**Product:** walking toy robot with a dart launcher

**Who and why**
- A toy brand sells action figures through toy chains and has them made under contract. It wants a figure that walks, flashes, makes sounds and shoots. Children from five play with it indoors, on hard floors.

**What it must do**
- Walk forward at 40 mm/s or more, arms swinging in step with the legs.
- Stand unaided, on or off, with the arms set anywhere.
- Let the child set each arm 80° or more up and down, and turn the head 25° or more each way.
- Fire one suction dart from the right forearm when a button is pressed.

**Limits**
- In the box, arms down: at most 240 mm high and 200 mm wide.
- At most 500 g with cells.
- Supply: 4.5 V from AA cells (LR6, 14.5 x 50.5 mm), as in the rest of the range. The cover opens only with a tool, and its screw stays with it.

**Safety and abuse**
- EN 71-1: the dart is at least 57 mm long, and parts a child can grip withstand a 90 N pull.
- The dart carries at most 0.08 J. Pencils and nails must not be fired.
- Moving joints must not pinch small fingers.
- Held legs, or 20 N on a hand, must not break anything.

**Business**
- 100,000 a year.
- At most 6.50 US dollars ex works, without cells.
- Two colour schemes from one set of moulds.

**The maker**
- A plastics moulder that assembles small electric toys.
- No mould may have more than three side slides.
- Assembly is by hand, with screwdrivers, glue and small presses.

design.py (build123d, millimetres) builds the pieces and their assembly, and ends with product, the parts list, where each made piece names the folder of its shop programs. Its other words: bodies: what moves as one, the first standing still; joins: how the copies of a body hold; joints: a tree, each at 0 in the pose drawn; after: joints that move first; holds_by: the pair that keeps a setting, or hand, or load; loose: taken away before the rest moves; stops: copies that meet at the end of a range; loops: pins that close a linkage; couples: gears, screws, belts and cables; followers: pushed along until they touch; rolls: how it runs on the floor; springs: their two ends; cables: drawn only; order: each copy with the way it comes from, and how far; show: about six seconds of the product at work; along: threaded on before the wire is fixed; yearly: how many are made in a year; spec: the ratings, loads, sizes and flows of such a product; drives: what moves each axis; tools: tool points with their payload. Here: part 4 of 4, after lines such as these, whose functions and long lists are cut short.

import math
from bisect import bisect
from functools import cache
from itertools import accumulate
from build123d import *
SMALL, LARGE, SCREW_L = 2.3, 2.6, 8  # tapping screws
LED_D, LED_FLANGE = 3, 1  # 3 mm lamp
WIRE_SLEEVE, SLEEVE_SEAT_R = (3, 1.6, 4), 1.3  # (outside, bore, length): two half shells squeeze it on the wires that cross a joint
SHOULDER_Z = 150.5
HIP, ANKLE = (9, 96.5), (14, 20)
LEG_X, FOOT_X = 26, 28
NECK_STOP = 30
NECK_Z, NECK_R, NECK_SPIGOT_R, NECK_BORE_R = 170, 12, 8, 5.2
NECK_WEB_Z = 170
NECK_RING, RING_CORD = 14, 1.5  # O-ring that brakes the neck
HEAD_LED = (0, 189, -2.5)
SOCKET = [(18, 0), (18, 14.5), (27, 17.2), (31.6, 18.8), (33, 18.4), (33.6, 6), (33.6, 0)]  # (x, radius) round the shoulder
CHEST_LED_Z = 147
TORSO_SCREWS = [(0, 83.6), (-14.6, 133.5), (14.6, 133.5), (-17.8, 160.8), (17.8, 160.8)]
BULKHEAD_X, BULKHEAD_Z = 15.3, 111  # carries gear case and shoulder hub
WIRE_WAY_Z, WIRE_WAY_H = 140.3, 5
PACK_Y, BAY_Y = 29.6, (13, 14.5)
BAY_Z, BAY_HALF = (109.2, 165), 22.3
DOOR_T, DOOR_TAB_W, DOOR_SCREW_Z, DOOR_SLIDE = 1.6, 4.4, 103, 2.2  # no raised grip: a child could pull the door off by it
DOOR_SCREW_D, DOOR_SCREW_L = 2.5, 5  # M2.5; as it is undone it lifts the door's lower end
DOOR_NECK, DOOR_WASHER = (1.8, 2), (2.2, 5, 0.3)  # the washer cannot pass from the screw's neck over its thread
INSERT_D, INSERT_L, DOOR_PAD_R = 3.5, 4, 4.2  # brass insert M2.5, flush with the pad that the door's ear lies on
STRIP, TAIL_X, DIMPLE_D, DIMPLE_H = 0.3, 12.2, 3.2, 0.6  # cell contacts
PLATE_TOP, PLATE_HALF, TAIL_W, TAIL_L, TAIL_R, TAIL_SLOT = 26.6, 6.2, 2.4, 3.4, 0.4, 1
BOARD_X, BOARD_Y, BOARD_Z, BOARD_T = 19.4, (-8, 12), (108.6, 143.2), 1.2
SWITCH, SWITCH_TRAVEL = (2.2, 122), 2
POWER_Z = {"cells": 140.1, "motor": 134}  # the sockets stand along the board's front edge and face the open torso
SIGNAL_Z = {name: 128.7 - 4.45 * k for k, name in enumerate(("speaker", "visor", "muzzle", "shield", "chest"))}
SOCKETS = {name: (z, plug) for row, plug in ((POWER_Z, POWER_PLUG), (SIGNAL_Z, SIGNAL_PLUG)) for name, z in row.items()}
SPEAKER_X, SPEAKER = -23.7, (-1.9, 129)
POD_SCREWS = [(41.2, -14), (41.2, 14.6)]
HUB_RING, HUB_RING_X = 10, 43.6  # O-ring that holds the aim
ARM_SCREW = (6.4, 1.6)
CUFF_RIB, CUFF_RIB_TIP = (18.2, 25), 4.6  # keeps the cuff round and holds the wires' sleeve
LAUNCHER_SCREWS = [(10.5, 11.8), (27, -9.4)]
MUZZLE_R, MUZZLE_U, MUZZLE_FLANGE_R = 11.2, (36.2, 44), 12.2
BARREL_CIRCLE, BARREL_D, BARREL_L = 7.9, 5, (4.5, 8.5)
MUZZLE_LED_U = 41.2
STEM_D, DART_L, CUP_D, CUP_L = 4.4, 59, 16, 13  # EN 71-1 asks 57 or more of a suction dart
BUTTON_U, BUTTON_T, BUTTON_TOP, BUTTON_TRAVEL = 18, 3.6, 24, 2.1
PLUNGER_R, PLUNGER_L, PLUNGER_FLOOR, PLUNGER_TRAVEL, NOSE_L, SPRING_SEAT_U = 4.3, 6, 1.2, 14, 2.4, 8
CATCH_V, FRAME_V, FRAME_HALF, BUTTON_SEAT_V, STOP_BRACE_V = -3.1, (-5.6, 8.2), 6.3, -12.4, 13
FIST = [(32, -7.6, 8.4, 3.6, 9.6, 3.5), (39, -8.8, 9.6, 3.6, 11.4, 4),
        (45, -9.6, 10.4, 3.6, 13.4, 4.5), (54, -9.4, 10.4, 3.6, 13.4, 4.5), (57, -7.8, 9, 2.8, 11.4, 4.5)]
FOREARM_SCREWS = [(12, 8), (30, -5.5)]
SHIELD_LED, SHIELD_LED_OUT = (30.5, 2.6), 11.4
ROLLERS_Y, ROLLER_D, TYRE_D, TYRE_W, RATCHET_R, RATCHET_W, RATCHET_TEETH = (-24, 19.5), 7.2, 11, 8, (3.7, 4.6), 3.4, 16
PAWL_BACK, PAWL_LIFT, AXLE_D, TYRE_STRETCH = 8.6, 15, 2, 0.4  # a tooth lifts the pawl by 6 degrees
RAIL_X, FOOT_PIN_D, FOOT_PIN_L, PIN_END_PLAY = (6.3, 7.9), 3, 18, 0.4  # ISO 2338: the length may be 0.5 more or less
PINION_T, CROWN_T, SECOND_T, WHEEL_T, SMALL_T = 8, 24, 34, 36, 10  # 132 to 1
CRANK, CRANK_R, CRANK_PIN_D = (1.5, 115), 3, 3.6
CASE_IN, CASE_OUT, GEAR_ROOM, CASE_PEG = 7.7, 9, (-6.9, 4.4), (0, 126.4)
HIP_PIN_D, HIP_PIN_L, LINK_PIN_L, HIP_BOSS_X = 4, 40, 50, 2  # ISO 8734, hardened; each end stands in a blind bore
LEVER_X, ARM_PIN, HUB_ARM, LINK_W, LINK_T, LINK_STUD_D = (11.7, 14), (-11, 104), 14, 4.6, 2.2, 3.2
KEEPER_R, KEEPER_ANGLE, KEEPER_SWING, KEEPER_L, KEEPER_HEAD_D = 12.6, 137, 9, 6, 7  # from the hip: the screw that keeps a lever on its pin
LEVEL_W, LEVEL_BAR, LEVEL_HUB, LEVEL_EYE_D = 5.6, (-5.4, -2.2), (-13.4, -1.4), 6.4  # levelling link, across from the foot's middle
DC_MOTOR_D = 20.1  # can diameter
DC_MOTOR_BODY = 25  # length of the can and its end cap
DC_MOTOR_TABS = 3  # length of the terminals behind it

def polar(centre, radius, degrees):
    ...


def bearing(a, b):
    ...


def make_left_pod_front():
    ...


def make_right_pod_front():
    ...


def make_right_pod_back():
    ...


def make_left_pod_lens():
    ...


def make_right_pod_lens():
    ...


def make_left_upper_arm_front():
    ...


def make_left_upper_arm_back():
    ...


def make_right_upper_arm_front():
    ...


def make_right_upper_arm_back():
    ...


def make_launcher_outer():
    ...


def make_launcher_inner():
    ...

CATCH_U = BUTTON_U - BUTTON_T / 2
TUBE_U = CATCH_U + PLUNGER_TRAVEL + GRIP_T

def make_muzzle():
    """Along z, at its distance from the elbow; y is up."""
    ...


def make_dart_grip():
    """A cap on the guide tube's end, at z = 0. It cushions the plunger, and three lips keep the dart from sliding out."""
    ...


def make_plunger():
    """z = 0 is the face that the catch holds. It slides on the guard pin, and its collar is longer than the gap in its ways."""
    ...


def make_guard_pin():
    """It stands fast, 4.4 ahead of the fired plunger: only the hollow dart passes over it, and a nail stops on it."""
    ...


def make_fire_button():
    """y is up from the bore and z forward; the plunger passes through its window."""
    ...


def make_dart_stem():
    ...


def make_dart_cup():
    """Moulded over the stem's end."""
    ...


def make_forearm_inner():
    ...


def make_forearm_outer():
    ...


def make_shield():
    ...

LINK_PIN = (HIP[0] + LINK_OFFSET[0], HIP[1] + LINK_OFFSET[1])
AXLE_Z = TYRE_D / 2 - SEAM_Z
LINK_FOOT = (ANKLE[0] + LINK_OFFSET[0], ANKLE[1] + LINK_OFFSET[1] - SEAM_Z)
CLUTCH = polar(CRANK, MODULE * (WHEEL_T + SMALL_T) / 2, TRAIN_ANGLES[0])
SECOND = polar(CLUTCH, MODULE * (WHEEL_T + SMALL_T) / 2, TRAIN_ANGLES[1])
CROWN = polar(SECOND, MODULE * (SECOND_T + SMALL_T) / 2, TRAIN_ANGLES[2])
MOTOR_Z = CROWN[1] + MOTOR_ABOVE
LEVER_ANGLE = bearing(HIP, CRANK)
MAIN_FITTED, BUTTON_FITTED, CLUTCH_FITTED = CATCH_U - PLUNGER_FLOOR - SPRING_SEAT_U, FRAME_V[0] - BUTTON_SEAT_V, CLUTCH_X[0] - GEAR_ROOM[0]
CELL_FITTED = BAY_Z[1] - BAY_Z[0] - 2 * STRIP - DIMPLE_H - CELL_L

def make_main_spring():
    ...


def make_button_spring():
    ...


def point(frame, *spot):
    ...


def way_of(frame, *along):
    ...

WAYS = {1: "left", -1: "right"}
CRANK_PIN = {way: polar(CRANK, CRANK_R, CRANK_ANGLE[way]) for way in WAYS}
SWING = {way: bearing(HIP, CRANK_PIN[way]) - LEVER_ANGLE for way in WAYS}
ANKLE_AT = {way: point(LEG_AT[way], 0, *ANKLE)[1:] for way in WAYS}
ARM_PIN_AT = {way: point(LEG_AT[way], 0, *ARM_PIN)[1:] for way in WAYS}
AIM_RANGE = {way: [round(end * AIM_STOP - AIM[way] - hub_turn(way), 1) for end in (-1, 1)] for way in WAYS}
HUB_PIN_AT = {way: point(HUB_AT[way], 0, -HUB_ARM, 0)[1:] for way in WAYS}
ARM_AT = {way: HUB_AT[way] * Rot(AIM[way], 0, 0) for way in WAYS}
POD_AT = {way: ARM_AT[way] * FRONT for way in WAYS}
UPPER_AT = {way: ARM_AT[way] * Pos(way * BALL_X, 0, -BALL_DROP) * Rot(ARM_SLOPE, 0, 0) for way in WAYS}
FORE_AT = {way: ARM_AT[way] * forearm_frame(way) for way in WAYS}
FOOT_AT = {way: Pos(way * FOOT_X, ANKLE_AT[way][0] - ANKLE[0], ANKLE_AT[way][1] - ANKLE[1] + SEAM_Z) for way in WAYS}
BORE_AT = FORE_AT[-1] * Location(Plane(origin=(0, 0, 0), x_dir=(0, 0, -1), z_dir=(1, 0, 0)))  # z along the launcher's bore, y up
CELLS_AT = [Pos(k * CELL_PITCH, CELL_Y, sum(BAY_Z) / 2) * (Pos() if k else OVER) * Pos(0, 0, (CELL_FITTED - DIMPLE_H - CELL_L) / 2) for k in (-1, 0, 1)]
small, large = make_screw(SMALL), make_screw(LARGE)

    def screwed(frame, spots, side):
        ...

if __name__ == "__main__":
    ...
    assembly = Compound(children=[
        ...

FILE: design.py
        POD_AT[1] * make_left_pod_front(),  # Left pod front-1
        POD_AT[1] * make_left_pod_lens(),  # Left pod lens-1
        POD_AT[-1] * make_right_pod_back(),  # Right pod back-1
        POD_AT[-1] * make_right_pod_front(),  # Right pod front-1
        POD_AT[-1] * make_right_pod_lens(),  # Right pod lens-1
        *[at * small for way in WAYS for at in screwed(POD_AT[way], [(way * x, z) for x, z in POD_SCREWS], -1)],  # Pod screw
        UPPER_AT[1] * make_left_upper_arm_front(),  # Left upper arm front-1
        UPPER_AT[1] * make_left_upper_arm_back(),  # Left upper arm back-1
        UPPER_AT[-1] * make_right_upper_arm_front(),  # Right upper arm front-1
        UPPER_AT[-1] * make_right_upper_arm_back(),  # Right upper arm back-1
        *[at * small for way in WAYS for at in screwed(UPPER_AT[way], [(way * ARM_SCREW[0], ARM_SCREW[1])], 1)],  # Arm screw
        FORE_AT[1] * make_forearm_outer(),  # Forearm outer-1
        FORE_AT[1] * make_forearm_inner(),  # Forearm inner-1
        *[at * small for at in screwed(FORE_AT[1], FOREARM_SCREWS, 1)],  # Forearm screw
        FORE_AT[1] * make_shield(),  # Shield-1
        FORE_AT[-1] * make_launcher_outer(),  # Launcher outer-1
        FORE_AT[-1] * make_launcher_inner(),  # Launcher inner-1
        *[at * small for at in screwed(FORE_AT[-1], LAUNCHER_SCREWS, -1)],  # Launcher screw
        BORE_AT * make_muzzle(),  # Muzzle-1
        BORE_AT * Pos(0, 0, TUBE_U) * make_dart_grip(),  # Dart grip-1
        BORE_AT * Pos(0, 0, CATCH_U) * make_plunger(),  # Plunger-1
        BORE_AT * Pos(0, 0, SPRING_SEAT_U) * make_main_spring(),  # Main spring-1
        BORE_AT * Pos(0, 0, SPRING_SEAT_U) * make_guard_pin(),  # Guard pin-1
        BORE_AT * Pos(0, 0, CATCH_U) * make_fire_button(),  # Fire button-1
        BORE_AT * Pos(0, BUTTON_SEAT_V, BUTTON_U) * Rot(-90, 0, 0) * make_button_spring(),  # Button spring-1
        BORE_AT * Pos(0, 0, CATCH_U + NOSE_L) * make_dart_stem(),  # Dart stem-1
        BORE_AT * Pos(0, 0, CATCH_U + NOSE_L + DART_L - CUP_L) * make_dart_cup(),  # Dart cup-1
    ])


# ---- The product

BLACK, RED, SILVER, WHITE = "#0e0e10 plastic", "#a8121a plastic", "silver paint", "white plastic"
X, Y, Z, BACK_X, BACK_Y, BACK_Z = (1, 0, 0), (0, 1, 0), (0, 0, 1), (-1, 0, 0), (0, -1, 0), (0, 0, -1)
SIDES = [(1, "left", "Left", 1), (-1, "right", "Right", 2)]  # way, names, copy's number
FORWARD, BUTTON_UP = way_of(BORE_AT, *Z), way_of(BORE_AT, *Y)
SPRUNG_PLATES = ["Bridge contact-1", "Bridge contact-2", "End contact-1"]  # under the minus ends of the three cells
HARDENED, NYLON = dict(material="hardened steel, 60 HRC", finish="ground steel"), dict(material="nylon", finish=WHITE)
PLUGS, PLUG_SOCKETS = ([f"{kind} {part}-{n}" for kind, row in (("Power", POWER_Z), ("Signal", SIGNAL_Z)) for n in range(1, len(row) + 1)]
                       for part in ("plug", "socket"))
MOTOR = "small brushed DC motor 130, 3.7 V, 13000 rpm"
LOUDSPEAKER = "small loudspeaker 28 x 5, 32 ohm, 0.25 W"
SLIDE_SWITCH = "slide switch SPDT SS-12F, 8.6 x 4.4, 2 mm travel, 0.5 A 50 V"


def made(material, finish, *names, **more):
    return {name: {"folder": name.lower().replace(" ", "_"), "material": material, "finish": finish, **more} for name in names}


def bought(what, *names, **more):
    return {name: {"bought": what, **more} for name in names}


def copies(name, *numbers):
    return [f"{name}-{n}" for n in numbers]


def ones(*names):
    return [f"{name}-1" for name in names]


def hinge(name, on, moves, at, axis=X, **more):
    return {"name": name, "type": "hinge", "on": on, "moves": moves, "at": at, "axis": axis, **more}


def put(what, way=None, travel=40, **more):
    return {"put": [what] if isinstance(what, str) else what, **({"from": way, "travel": travel} if way else {}), **more}


def group(name, *steps):
    return {"group": name, "steps": list(steps)}


def stop(at, along, apart=(0, 0, 0), body="torso", frame=Pos()):
    """A place on the way of two wires, which lie at + apart and at - apart. Without along, they leave it straight apart."""
    return {sign: [body, point(frame, *Vector(at) + Vector(apart) * sign),
                   way_of(frame, *(Vector(along) if along else Vector(apart) * sign).normalized())] for sign in (1, -1)}


def wire(sign, d, *stops):
    return {"d": d, "finish": "red plastic" if sign > 0 else "black plastic", "through": [place[sign] for place in stops]}


def pair(d, *stops):
    return [wire(sign, d, *stops) for sign in (1, -1)]


def to_plug(name, fall=None):
    """The end of a lead. From the bulkhead's notch it falls at (x, y) before the board's edge, and turns back into its plug."""
    z, plug = SOCKETS[name]
    way_down = [stop((*fall, at), BACK_Z, (0, BESIDE, 0)) for at in (WIRE_WAY_Z - 4.5, z + 4.5)] if fall else []
    return [*way_down, stop((BOARD_X + BOARD_T + plug["high"] / 2, BOARD_Y[0] - plug["proud"], z), Y, (0, 0, plug["pitch"] / 2))]


def up_the_arm(way):
    """From the cuff through the sleeve, round the arm's screw and through the hollow hub, where the wires twist."""
    arm, side = dict(body=f"{WAYS[way]} arm", frame=UPPER_AT[way]), (0, 0, BESIDE)
    route = [*(((CUFF_RIB[0], CUFF_RIB[1] + end * WIRE_SLEEVE[2] / 2, 0), BACK_Y) for end in (1, -1)), ((16, 14, 1.5), (-0.3, -1, 0)),
             ((12.2, 1.5, -1), (-0.3, -1, -0.1)), ((6, -4, -2), (-1, 0, 0)), ((-2, -2.9, -2.2), (-1, 0, 0))]
    return [*(stop((way * at[0], *at[1:]), (way * along[0], *along[1:]), side, **arm) for at, along in route),
            stop((way * 14, 0, SHOULDER_Z), (-way, 0, 0), (0, 0, BESIDE) if way < 0 else (0, -BESIDE, 0))]


THIN, THICK, BESIDE = 0.7, 1, 0.4  # 30 and 26 AWG, stranded
ACROSS, WIDE, ALONG, UP = (BESIDE, 0, 0), (0.55 * THICK, 0, 0), (0, -BESIDE, 0), (0, 0, BESIDE)
HEAD, SHIELD_ARM, GUN_ARM = dict(body="head"), dict(body="left arm", frame=FORE_AT[1]), dict(body="right arm", frame=FORE_AT[-1])
DOWN, WIDE_UP = (0, 0, -BESIDE), (0, 0, 0.55 * THICK)
CHEST_WIRES = pair(THIN, stop((-0.25, -18.2, CHEST_LED_Z), BACK_X, (0, 0, 1.2)),  # over 90 long: it is plugged in with the chest held clear
                   stop((-10, -19.6, 138), BACK_Z, (-BESIDE, 0, 0)), stop((0, -21, 124.6), X, DOWN), stop((8, -20, 133), Z, ACROSS),
                   stop((14, -18.6, 140), (1, 0.2, 0), DOWN), *to_plug("chest", (18.4, -16.6)))
VISOR_WIRES = pair(THIN, stop((0, 5.6, HEAD_LED[1]), None, (1.45, 0, 0), **HEAD), stop((0, 4, 186), BACK_Z, (5, 0, 0), **HEAD),
                   stop((0, -2, 176.4), BACK_Z, (3.4, 0, 0), **HEAD),
                   *(stop((0, 0, NECK_WEB_Z + way * WIRE_SLEEVE[2] / 2), BACK_Z, ACROSS, **HEAD) for way in (1, -1)),
                   stop((-4.2, -0.6, 164.3), BACK_X, (0, BESIDE, 0)),  # they leave the neck sideways, 3 clear of the motor's tags
                   stop((-7, 3, 164.3), Y, ACROSS), stop((-6, 9.4, 160), BACK_Z, ACROSS), stop((-1, 9.6, 149), (1, 0, -1), (0, BESIDE, 0)),
                   stop((11.6, 7.6, 143), (1, -1, -0.3), DOWN), stop((15, -2, 141.4), (0.1, -1, 0), DOWN), stop((16, -9, 140), (0.3, -1, -0.2), DOWN),
                   *to_plug("visor", (18.4, -11.8)))
SHIELD_WIRES = pair(THIN, stop((*SHIELD_LED, 4 - SHIELD_LED_OUT), Z, (0, 1.2, 0), **SHIELD_ARM),
                    stop((24, 1.4, -2.6), BACK_X, (0, BESIDE, 0), **SHIELD_ARM), stop((10, 0, 0), BACK_X, (0, BESIDE, 0), **SHIELD_ARM),
                    *up_the_arm(1), stop((10.3, -1, 146), (0, -0.2, -1), ALONG), stop((12.4, -6, 140.6), (0.3, -1, -0.1), DOWN),
                    stop((14.4, -13.6, 140), (1, -1, 0), DOWN), *to_plug("shield", (18.4, -15)))
MUZZLE_WIRES = pair(THIN, stop((MUZZLE_LED_U - LED_FLANGE - 4, BARREL_CIRCLE, 0), BACK_X, (0, 0, 1.2), **GUN_ARM),
                    stop((24, 6.3, 8.4), BACK_X, UP, **GUN_ARM), stop((14, 6.2, 8.4), BACK_X, UP, **GUN_ARM),
                    stop((5, 6, 2.4), (-1, 0, -0.4), UP, **GUN_ARM), *up_the_arm(-1),
                    stop((-10.4, 4.4, 149), (0, 1, -0.4), UP), stop((-6.4, 8.4, 146), (1, 0, -0.2), UP), stop((7.4, 8.4, 143.4), (1, 0, -0.2), UP),
                    stop((11.6, 3, 141.6), (0.4, -1, -0.1), ACROSS), stop((14.4, -10, 140), (0.3, -1, 0), DOWN), *to_plug("muzzle", (18.4, -13.4)))
MOTOR_WIRES = pair(THICK, stop((0.2, CROWN[0], MOTOR_Z + DC_MOTOR_BODY + DC_MOTOR_TABS - 0.2), (1, 0, 0.4), (0, -0.33 * DC_MOTOR_D, 0)),
                   stop((4.2, -2.6, 164), (0.4, 1, 0), (0.4, -6.2, 0)), stop((5.4, 7.4, 164), Y, WIDE), stop((7, 11.2, 160), BACK_Z, WIDE),
                   stop((10.2, 11.4, 147), (0.1, -0.2, -1), WIDE), stop((13.4, 5, 139.2), (0.4, -1, 0), WIDE), stop((17.4, -7, 138.9), (0.1, -1, 0), WIDE),
                   stop((20.4, -14, 136.6), (0.6, 0, -1), (0, 0.55 * THICK, 0)), *to_plug("motor"))

SPEAKER_WIRES = pair(THIN, stop((SPEAKER_X + 3.9, SPEAKER[0], SPEAKER[1] + 8.9), (1, 0, 1), (0, -1.35, 0)),
                     stop((-BULKHEAD_X, -1.6, WIRE_WAY_Z), (1, 0.3, 0), ALONG), stop((-10.8, 5, WIRE_WAY_Z), (0.2, 1, 0), ACROSS),
                     stop((-6.6, 8.6, 140), X, ALONG), stop((7.6, 8.6, 139), X, ALONG), stop((11.6, 2.6, 138.6), (0.4, -1, 0), (-BESIDE, 0, 0)),
                     stop((16.6, -15, 138.8), (1, -1, 0), DOWN), *to_plug("speaker", (20.2, -16.8)))
TAIL_Y = BAY_Y[0] - STRIP - THICK / 2
CELLS_WAY = [stop((14.4, 7, 140.8), (0.6, -1, 0), WIDE_UP), stop((18, -9, 140.6), BACK_Y, WIDE_UP), stop((20.6, -13, 140.3), X, WIDE_UP), *to_plug("cells")]
CELL_WIRES = [wire(1, THICK, stop((-TAIL_X, TAIL_Y, BAY_Z[1] - TAIL_L), BACK_Z), stop((-8, 11.6, 150), (0.6, 0, -1)), stop((4, 11.6, 141.4), X), *CELLS_WAY),
              wire(-1, THICK, stop((TAIL_X, TAIL_Y, BAY_Z[0] + TAIL_L), Z), stop((10.6, 11, 122), (-0.2, 0, 1)), stop((8.8, 10.8, 134), Z), *CELLS_WAY)]


def foot_steps(way, side, n):
    wheels = (2 * n - 1, 2 * n)
    down = lambda far: (0, *polar((0, 0), far, bearing(HIP, ANKLE_AT[way])))
    link_way = [down(22), (-way * sum(LEVEL_HUB) / 2, 0, 0), down(70)]  # its upper hub passes the window in the middle
    return [*(group(f"roller {k}", put(f"Roller-{k}"), put(f"Tyre-{k}", X, 12), put(f"Axle-{k}", X, 20)) for k in wheels),
            group(f"{side} sole", put(f"Sole-{n}"), *(put(f"@roller {k}", Z, 20) for k in wheels), put(copies("Pawl", *wheels), Z, 20)),
            group(f"{side} link", put(f"Levelling link-{n}"), put(f"Foot pin-{n}", (way, 0, 0), 20)),
            group(f"{side} foot", put(f"Foot-{n}"), put(f"@{side} link", path=link_way),
                  put(f"@{side} sole", BACK_Z, 25), put(copies("Sole screw", *range(3 * n - 2, 3 * n + 1)), BACK_Z, 15))]


def limb_steps(way, side, Side, n):
    out, inward, behind, ahead = (way, 0, 0), (-way, 0, 0), way_of(ARM_AT[way], *Y), way_of(ARM_AT[way], *BACK_Y)
    rear, right, left = way_of(UPPER_AT[way], *Z), way_of(FORE_AT[way], *Z), way_of(FORE_AT[way], *BACK_Z)
    shoulder = [put(f"{Side} upper arm front-1"), put(f"Wire sleeve-{n + 1}", rear, 10),
                put(f"{Side} upper arm back-1", rear), put(f"Arm screw-{n}", rear, 20)]
    pod = [put(f"@{side} pod front"), put(f"@{side} hub", behind), put(f"@{side} upper arm", behind, 55),
           put(f"{Side} pod back-1", behind), put(copies("Pod screw", 2 * n - 1, 2 * n), behind, 25)]
    if way > 0:
        fore = [group("shield side", put("Forearm outer-1"), put("LED-4", right, 20), put("Shield-1", left, 25))]
        close = [put("@shield side", left, 45), put("Forearm inner-1", right, 65), put(copies("Forearm screw", 1, 2), right, 25)]
    else:
        fore = [group("lock", put("Fire button-1"), put("Plunger-1", way_of(BORE_AT, *BACK_Z), 25),
                      put("Main spring-1", way_of(BORE_AT, *BACK_Z), 15), put("Guard pin-1", way_of(BORE_AT, *BACK_Z), 35),
                      put("Button spring-1", way_of(BORE_AT, *BACK_Y), 12)),
                group("muzzle", put("Muzzle-1"), put(["LED-3", "Dart grip-1"], way_of(BORE_AT, *BACK_Z), 20)),
                group("gun", put("@lock"), put("@muzzle", FORWARD, 25), put("Launcher outer-1", right, 35))]
        close = [put("@gun", right, 45), put("Launcher inner-1", left, 65), put(copies("Launcher screw", 1, 2), left, 25)]
    return [*foot_steps(way, side, n),
            group(f"{side} leg", put(f"{Side} leg inner-1"), put(f"@{side} foot", out, 55),
                  put(f"{Side} leg outer-1", out), put(copies("Leg screw", *range(3 * n - 2, 3 * n + 1)), inward, 30)),
            group(f"{side} lever", put(f"{Side} leg lever-1"), put(f"Arm link-{n}", inward, 10)),
            group(f"{side} hub", put(f"Shoulder hub-{n}"), put(f"Hub ring-{n}", out, 8)),
            group(f"{side} upper arm", *shoulder),
            group(f"{side} pod front", put(f"{Side} pod front-1"), put(f"{Side} pod lens-1", ahead, 20)), *fore, group(f"{side} arm", *pod, *close)]


product = {
    "name": "Walking toy robot with dart launcher",
    "yearly": 100000,
    "pieces": {
        **made("ABS", BLACK, "Torso back", "Torso front", "Battery door", "Helmet back", "Helmet front",
               "Foot", "Sole", "Forearm outer", "Forearm inner", "Launcher outer", "Launcher inner", "Dart stem",
               *(f"{Side} {name}" for Side in ("Left", "Right") for name in ("leg inner", "leg outer", "pod back", "pod front"))),
        **made("ABS", SILVER, "Belt", *(f"{Side} upper arm {half}" for Side in ("Left", "Right") for half in ("front", "back"))),
        **made("ABS", "#6fae84 paint", "Chest bezel"),
        **made("ABS", "red plastic", "Switch knob"),
        **made("ABS", "#d8d2bc plastic", "Gear case right", "Gear case left"),
        **made("PS", RED, "Visor", "Chest lens", "Left pod lens", "Right pod lens"),
        **made("PC", RED, "Muzzle", "Shield"),
        **made("acetal (POM)", WHITE, "Crown gear", "Second gear", "Clutch wheel", "Clutch pinion", "Output gear", "Crank", "Arm link", "Plunger"),
        **made("acetal (POM)", BLACK, "Left leg lever", "Right leg lever", "Levelling link", "Shoulder hub", "Roller", "Pawl", "Fire button"),
        **made("TPE", "black rubber", "Tyre", "Dart grip"),
        **made("TPE", "#f5821f plastic", "Dart cup"),
        **made("cold-heading steel C10C", "zinc steel", "Crankshaft", "Gear pin", "Guard pin"),
        **made("spring steel", "steel", "Main spring", "Button spring", "Clutch spring"),
        **made("spring steel", "nickel", "Cell spring"),
        **made("brass C260", "nickel", "Bridge contact", "End contact", set=True),
        **made("FR4", "green plastic", "Board"),
        **bought(f"TAPPING {LARGE}x{SCREW_L}", "Torso screw", "Leg screw", "Hip screw", "Sole screw"),
        **bought(f"TAPPING {SMALL}x{SCREW_L}", "Helmet screw", "Case screw", "Pod screw", "Arm screw", "Forearm screw", "Launcher screw"),
        **bought(f"washer-head tapping screw {SMALL} x {KEEPER_L}, head {KEEPER_HEAD_D}", "Lever screw", material="steel", finish="zinc steel", grams=0.45,
                 threads=[{"male": True, "d": SMALL, "pitch": -1, "from": (0, 0, 0), "to": (0, 0, -KEEPER_L)}]),
        **bought(f"captive pan head screw M{DOOR_SCREW_D} x {DOOR_SCREW_L}, necked", "Door screw", material="steel", finish="zinc steel", grams=0.39,
                 threads=[{"male": True, "d": DOOR_SCREW_D, "pitch": 0.45, "from": (0, 0, -DOOR_NECK[1]), "to": (0, 0, -DOOR_SCREW_L)}]),
        **bought("plastic washer M2, 2.2 x 5 x 0.3, nylon", "Door washer", **NYLON, grams=0.01, flexible=True),
        **bought(f"INSERT M{DOOR_SCREW_D}x{INSERT_L}", "Door insert"),
        **bought(f"ISO2338 {AXLE_D}x{FOOT_PIN_L}", "Axle"),
        **bought(f"ISO2338 {FOOT_PIN_D}x{FOOT_PIN_L}", "Foot pin"),
        **bought(f"hardened dowel pin {HIP_PIN_D} m6 x {HIP_PIN_L}, steel, ISO 8734", "Hip pin", **HARDENED, grams=3.9),
        **bought(f"hardened dowel pin {HIP_PIN_D} m6 x {LINK_PIN_L}, steel, ISO 8734", "Link pin", **HARDENED, grams=4.9),
        **bought(f"ORING {NECK_RING}x{RING_CORD}", "Neck ring"),
        **bought(f"ORING {HUB_RING}x{RING_CORD}", "Hub ring"),
        **bought("silicone sleeve 3 x 1.6, 4 long", "Wire sleeve", material="silicone", finish="black rubber", grams=0.02),
        **bought("CELL AA", "Cell", grams=23),
        **bought("LED 3", "LED", finish=RED),
        **bought(MOTOR, "Motor", material="steel", finish="zinc steel", grams=16.6),
        **bought(MOTOR, "Motor shaft", material="steel", finish="steel", grams=0.27),
        **bought("brass motor pinion, module 0.5, 8 teeth, for a 2 mm shaft", "Motor pinion", material="brass", finish="brass", grams=0.4),
        **bought(LOUDSPEAKER, "Speaker basket", material="zinc steel", finish="zinc steel", grams=5.2),
        **bought(LOUDSPEAKER, "Speaker cone", material="paper or polyester film", finish="black", grams=0.16, flexible=True),
        **bought(LOUDSPEAKER, "Speaker gasket", material="grey board", finish="grey", grams=0.08),
        **bought(LOUDSPEAKER, "Speaker terminals", material="epoxy board with solder pads", finish="green", grams=0.03),
        **bought(SLIDE_SWITCH, "Switch", material="steel", finish="zinc steel", grams=0.4),
        **bought(SLIDE_SWITCH, "Switch lever", material="acetal (POM)", finish=BLACK, grams=0.02),
        **bought("JST PH socket S2B-PH-K, side entry, 2 poles, 2 A", "Power socket", **NYLON, grams=0.15),
        **bought("JST PH plug PHR-2 with crimp contacts, 2 poles, 2 A", "Power plug", **NYLON, grams=0.12),
        **bought("Molex PicoBlade socket 53048-0210, side entry, 2 poles, 1 A", "Signal socket", **NYLON, grams=0.07),
        **bought("Molex PicoBlade plug 51021-0200 with crimp contacts, 2 poles, 1 A", "Signal plug", **NYLON, grams=0.04),
    },
    "bodies": {
        "torso": ones("Torso back", "Torso front"),
        "head": [*ones("Helmet back", "Helmet front", "Visor", "Neck ring", "Wire sleeve"), "LED-2", *copies("Helmet screw", 1, 2)],
        "switch": ones("Switch lever", "Switch knob"),
        "rotor": ones("Motor shaft", "Motor pinion"),
        "crown": ones("Crown gear"),
        "second": ones("Second gear"),
        "clutch": ones("Clutch wheel", "Clutch pinion"),
        "crank": [*ones("Output gear", "Crankshaft"), *copies("Crank", 1, 2)],
        **{name: members for way, side, Side, n in SIDES for name, members in {
            f"{side} leg": [*ones(f"{Side} leg lever", f"{Side} leg inner", f"{Side} leg outer"),
                            f"Hip screw-{n}", *copies("Leg screw", *range(3 * n - 2, 3 * n + 1))],
            f"{side} foot": [f"Foot-{n}", f"Sole-{n}", f"Foot pin-{n}",
                             *copies("Axle", 2 * n - 1, 2 * n), *copies("Sole screw", *range(3 * n - 2, 3 * n + 1))],
            f"{side} levelling link": [f"Levelling link-{n}"],
            f"{side} arm link": [f"Arm link-{n}"],
            f"{side} hub": [f"Shoulder hub-{n}", f"Hub ring-{n}"],
            f"{side} arm": [*ones(*(f"{Side} {name}" for name in ("pod back", "pod front", "pod lens", "upper arm front", "upper arm back"))),
                            f"Arm screw-{n}", f"Wire sleeve-{n + 1}", *copies("Pod screw", 2 * n - 1, 2 * n),
                            *([*ones("Forearm outer", "Forearm inner", "Shield"), "LED-4", *copies("Forearm screw", 1, 2)] if way > 0 else
                              [*ones("Launcher outer", "Launcher inner", "Muzzle", "Dart grip", "Guard pin", "Main spring", "Button spring"),
                               "LED-3", *copies("Launcher screw", 1, 2)])]}.items()},
        **{f"roller {k}": [f"Roller-{k}", f"Tyre-{k}"] for k in range(1, 5)},
        **{f"pawl {k}": [f"Pawl-{k}"] for k in range(1, 5)},
        "button": ones("Fire button"),
        "plunger": ones("Plunger"),
        "dart": ones("Dart stem", "Dart cup"),
    },
    "joins": [
        *([a, b, "press"] for a, b in (
            ones("Switch knob", "Switch lever"), ones("Motor pinion", "Motor shaft"), ones("Dart grip", "Muzzle"),
            *((on, "Crankshaft-1") for on in ("Output gear-1", "Crank-1", "Crank-2")),
            *((pin, "Gear case right-1") for pin in (*copies("Gear pin", 1, 2, 3), *ones("Hip pin", "Link pin"))),
            ones("Door insert", "Torso back"), ones("Door washer", "Battery door"), *zip(PLUGS, PLUG_SOCKETS),
            *((f"Tyre-{k}", f"Roller-{k}") for k in range(1, 5)))),
        ["Dart cup-1", "Dart stem-1", "overmould"],
        *([f"{name} contact-{n}", "Torso back-1", "stake"] for name in ("Bridge", "End") for n in (1, 2)),
        *([f"Cell spring-{n}", plate, "solder"] for n, plate in enumerate(SPRUNG_PLATES, 1)),
        *([a, b, "glue"] for a, b in (
            ones("Visor", "Helmet front"), ones("Chest bezel", "Torso front"), ones("Belt", "Torso front"), ones("Shield", "Forearm outer"),
            ones("Left pod lens", "Left pod front"), ones("Right pod lens", "Right pod front"),
            *zip(copies("LED", 1, 2, 3, 4), ones("Torso front", "Helmet back", "Muzzle", "Forearm outer")))),
        *([part, "Board-1", "solder"] for part in ("Switch-1", *PLUG_SOCKETS)),
    ],
    "joints": [
        hinge("crank", "torso", "crank", (0, *CRANK)),
        hinge("clutch", "torso", "clutch", (0, *CLUTCH)),
        hinge("second", "torso", "second", (0, *SECOND)),
        hinge("crown", "torso", "crown", (0, *CROWN)),
        hinge("rotor", "torso", "rotor", (0, CROWN[0], MOTOR_Z), Z),
        # The crank rocks hips, ankles and links 8.6 degrees each way, and the shoulders 12. The loops set this, so no range is listed
        *(joint for way, side, Side, n in SIDES for joint in (
            hinge(f"{side} hip", "torso", f"{side} leg", (way * LEVER_X[1], *HIP)),
            hinge(f"{side} ankle", f"{side} leg", f"{side} foot", (way * FOOT_X, *ANKLE_AT[way])),
            hinge(f"{side} levelling link", "torso", f"{side} levelling link", (way * FOOT_X, *LINK_PIN)),
            hinge(f"{side} arm link", f"{side} leg", f"{side} arm link", (way * (CASE_OUT + 1.5), *ARM_PIN_AT[way])),
            hinge(f"{side} shoulder", "torso", f"{side} hub", (way * SOCKET[-1][0], 0, SHOULDER_Z)),
            hinge(f"{side} aim", f"{side} hub", f"{side} arm", (way * HUB_RING_X, 0, SHOULDER_Z),
                  range=AIM_RANGE[way], holds_by=[f"Hub ring-{n}", f"{Side} pod front-1"]),
            *(hinge(f"{name} {2 * n - 1 + k}", f"{side} foot", f"{name} {2 * n - 1 + k}", point(FOOT_AT[way], 0, y + back, AXLE_Z), **more)
              for k, y in enumerate(ROLLERS_Y) for name, back, more in (("roller", 0, {}), ("pawl", PAWL_BACK, {"range": [-PAWL_LIFT, 1]}))))),
        hinge("neck", "torso", "head", (0, 0, NECK_Z), Z, range=[-NECK_STOP, NECK_STOP], holds_by=["Neck ring-1", "Torso front-1"]),
        {"name": "switch", "type": "slide", "on": "torso", "moves": "switch", "at": (BOARD_X + 5.5, *SWITCH),
         "axis": Z, "range": [0, SWITCH_TRAVEL], "holds_by": ["Switch lever-1", "Switch-1"]},
        {"name": "button", "type": "slide", "on": "right arm", "moves": "button",
         "at": point(BORE_AT, 0, 0, BUTTON_U), "axis": BUTTON_UP, "range": [-BUTTON_TRAVEL, 0]},
        {"name": "plunger", "type": "slide", "on": "right arm", "moves": "plunger",
         "at": point(BORE_AT, 0, 0, CATCH_U), "axis": FORWARD, "range": [0, PLUNGER_TRAVEL], "after": {"button": -BUTTON_TRAVEL},
         "holds_by": ["Plunger-1", "Fire button-1"]},
        {"name": "dart", "type": "slide", "on": "right arm", "moves": "dart",
         "at": point(BORE_AT, 0, 0, MUZZLE_U[1]), "axis": FORWARD, "range": [0, 60], "loose": True,
         "holds_by": ["Dart grip-1", "Dart stem-1"]},
    ],
    "stops": [
        *({"joint": "neck", "at": way * NECK_STOP, "between": ones("Helmet back", "Torso back")} for way in WAYS),
        *({"joint": f"{side} aim", "at": at, "between": ones(f"{Side} pod front", "Torso back")}
          for way, side, Side, n in SIDES for at in AIM_RANGE[way]),
        *({"joint": f"pawl {k}", "at": -PAWL_LIFT, "between": [f"Pawl-{k}", f"Foot-{(k + 1) // 2}"]} for k in range(1, 5)),
        *({"joint": "switch", "at": at, "between": ones("Switch lever", "Switch")} for at in (0, SWITCH_TRAVEL)),
        *({"joint": "button", "at": at, "between": ones("Fire button", "Launcher outer")} for at in (0, -BUTTON_TRAVEL)),
        {"joint": "plunger", "at": PLUNGER_TRAVEL, "between": ones("Plunger", "Muzzle")},
    ],
    "loops": [loop for way, side, Side, n in SIDES for loop in (
        {"between": [f"{side} leg", "crank"], "type": "slot", "at": (way * sum(LEVER_X) / 2, *CRANK_PIN[way]),
         "axis": X, "along": (0, *polar((0, 0), 1, LEVER_ANGLE + SWING[way]))},
        {"between": [f"{side} levelling link", f"{side} foot"], "at": point(FOOT_AT[way], 0, *LINK_FOOT), "axis": X},
        {"between": [f"{side} arm link", f"{side} hub"], "at": (way * (CASE_OUT + 1.5), *HUB_PIN_AT[way]), "axis": X})],
    "couples": [
        {"follows": "clutch", "drive": "crank", "ratio": -WHEEL_T / SMALL_T, "between": ones("Clutch pinion", "Output gear")},
        {"follows": "second", "drive": "clutch", "ratio": -WHEEL_T / SMALL_T, "between": ones("Second gear", "Clutch wheel")},
        {"follows": "crown", "drive": "second", "ratio": -SECOND_T / SMALL_T, "between": ones("Crown gear", "Second gear")},
        {"follows": "rotor", "drive": "crown", "ratio": CROWN_T / PINION_T, "between": ones("Motor pinion", "Crown gear")},
    ],
    "followers": [{"joint": f"pawl {k}", "between": [f"Pawl-{k}", f"Roller-{k}"], "toward": 1} for k in range(1, 5)],
    # The motor gives 0.7 mN m at its best and 3.7 at standstill; four stages pass 70% of it, and the clutch slips near 0.17 N m.
    "drives": [{"joint": "crank", "by": ones("Motor", "Motor shaft"), "rated": 0.065, "peak": 0.17, "speed": 410}],
    "tools": [{"on": "Muzzle-1", "at": point(BORE_AT, 0, 0, MUZZLE_U[1]), "payload_kg": 0.002},
              {"on": "Forearm inner-1", "at": point(FORE_AT[1], FIST[-1][0], 0, 0), "payload_kg": 0}],
    "rolls": {"along": BACK_Y, "wheels": [[f"roller {k}", f"Tyre-{k}"] for k in range(1, 5)]},
    "springs": [
        {"copy": "Main spring-1", "from": ["right arm", point(BORE_AT, 0, 0, SPRING_SEAT_U)],
         "to": ["plunger", point(BORE_AT, 0, 0, SPRING_SEAT_U + MAIN_FITTED)]},
        {"copy": "Button spring-1", "from": ["right arm", point(BORE_AT, 0, BUTTON_SEAT_V, BUTTON_U)],
         "to": ["button", point(BORE_AT, 0, FRAME_V[0], BUTTON_U)]},
        *({"copy": f"Cell spring-{n}", "from": ["torso", point(at, 0, 0, -CELL_FITTED)], "to": ["torso", point(at, 0, 0, 0)]}
          for n, at in enumerate(CELLS_AT, 1)),
    ],
    # One rail: three AA cells, 4.5 V, 0.6 A when walking. End contacts > CELL_WIRES > J1 > 2 A diode D6 > resettable fuse F1 (0.75 A, trips
    # on the stalled motor's 1.9 A). Switch SW1 feeds the chip U1 and the gate of Q2, 50 mA in all, and so stops everything.
    # Motor: J2, from the fuse through the MOSFET Q2, with diode and capacitor, by MOTOR_WIRES.
    # Speaker: J3, from the fuse through Q1, which U1 drives, 0.12 A, by SPEAKER_WIRES.
    # Lamps: four outputs of U1, 9 mA each, by CHEST_WIRES, VISOR_WIRES (through the neck), SHIELD_WIRES and MUZZLE_WIRES (through
    # the hubs). Each lead ends in a keyed plug: cells and motor in JST PH (2 A), speaker and lamps in PicoBlade (1 A).
    # There is no brake, encoder or sensor.
    "cables": [*CELL_WIRES, *MOTOR_WIRES, *SPEAKER_WIRES, *CHEST_WIRES, *VISOR_WIRES, *SHIELD_WIRES, *MUZZLE_WIRES],
    # Wires come crimped to their plugs and are laid in as each pair of shells is closed; only the plugs have steps
    "order": [
        group("motor", put(ones("Motor", "Motor shaft")), put("Motor pinion-1", BACK_Z, 10)),
        group("output", put("Crankshaft-1"), put("Output gear-1", X, 15)),
        *(step for sides in SIDES for step in limb_steps(*sides)),
        group("walker", put("Gear case right-1"), put([*copies("Gear pin", 1, 2, 3), "Hip pin-1", "Link pin-1"], X, 45),
              *(put(name, X, 25) for name in (*ones("Clutch spring", "Second gear", "Clutch wheel", "Crown gear", "Clutch pinion"),
                                              "@output", "@motor")),
              put("Crank-2", BACK_X, 15), put("Gear case left-1", X, 40), put(copies("Case screw", 1, 2, 3), X, 20), put("Crank-1", X, 15),
              *(put(name, (way, 0, 0), travel) for way, side, Side, n in SIDES for name, travel in (
                  (f"@{side} lever", 30), (f"Lever screw-{n}", 20), (f"@{side} leg", 40), (f"Hip screw-{n}", 20)))),
        group("face", put("Helmet front-1"), put("Visor-1", Y, 30)),
        group("head", put("Helmet back-1"), put(["LED-2", "Wire sleeve-1"], BACK_Y, 15),
              put("@face", BACK_Y, 30), put(copies("Helmet screw", 1, 2), Y, 25), put("Neck ring-1", BACK_Z, 10)),
        group("board", put("Board-1"), put(ones("Switch", "Switch lever"), X, 12), put("Switch knob-1", X, 12), *(put(name, X, 12) for name in PLUG_SOCKETS)),
        group("door", put("Battery door-1"), put("Door washer-1", BACK_Y, 8)),
        group("bezel", put("Chest bezel-1"), put("Chest lens-1", Y, 12)),
        group("chest", put("Torso front-1"), put("LED-1", Y, 35), put("@bezel", BACK_Y, 15), put("Belt-1", BACK_Y, 25)),
        *(group(f"plate {n}", put(plate), put(f"Cell spring-{n}", BACK_Z if n == 2 else Z, 8)) for n, plate in enumerate(SPRUNG_PLATES, 1)),
        put("Torso back-1"), put("Door insert-1", Y, 12), *(put(plate, Y, 25) for plate in ("@plate 1", "@plate 2", "@plate 3", "End contact-2")),
        put("@board", BACK_Y, 30), put(ones("Speaker basket", "Speaker cone", "Speaker gasket", "Speaker terminals"), BACK_Y, 30),
        put("@walker", BACK_Y, 80),
        # Each arm is laid in its two open bearings and pushed inward, which puts the hub's stud in the arm link
        *(put(f"@{side} arm", path=[(way * (LINK_T + 0.4), 0, 0), (0, -80, 0)]) for way, side, Side, n in SIDES),
        put("@head", BACK_Y, 40), *(put(name, BACK_Y, 15) for name in PLUGS), put("@chest", BACK_Y, 90),
        put(copies("Torso screw", *range(1, len(TORSO_SCREWS) + 1)), Y, 40), put(copies("Cell", 1, 2, 3), Y, 25),
        put("@door", path=[(0, 0, -DOOR_SLIDE), (0, 15, 0)]), put("Door screw-1", Y, 15),
        group("dart", put("Dart stem-1"), put("Dart cup-1", in_place="poured")), put("@dart", FORWARD, 30),
    ],
    "show": [
        {"move": {"switch": SWITCH_TRAVEL}, "seconds": 0.3}, {"light": True, "seconds": 0.3},
        {"move": {"crank": 1080, "roll": 135}, "seconds": 2.8, "steady": True},
        {"move": {"right aim": -20, "left aim": 20, "neck": -20}, "seconds": 1},
        {"move": {"button": -BUTTON_TRAVEL}, "seconds": 0.3},
        {"move": {"plunger": PLUNGER_TRAVEL, "dart": 60}, "seconds": 0.4},
        {"move": {"button": 0, "neck": 15, "left aim": -25}, "seconds": 1},
    ],
    "spec": {"grams": 400, "volts": 4.5, "size": [180, None, 210]},
}
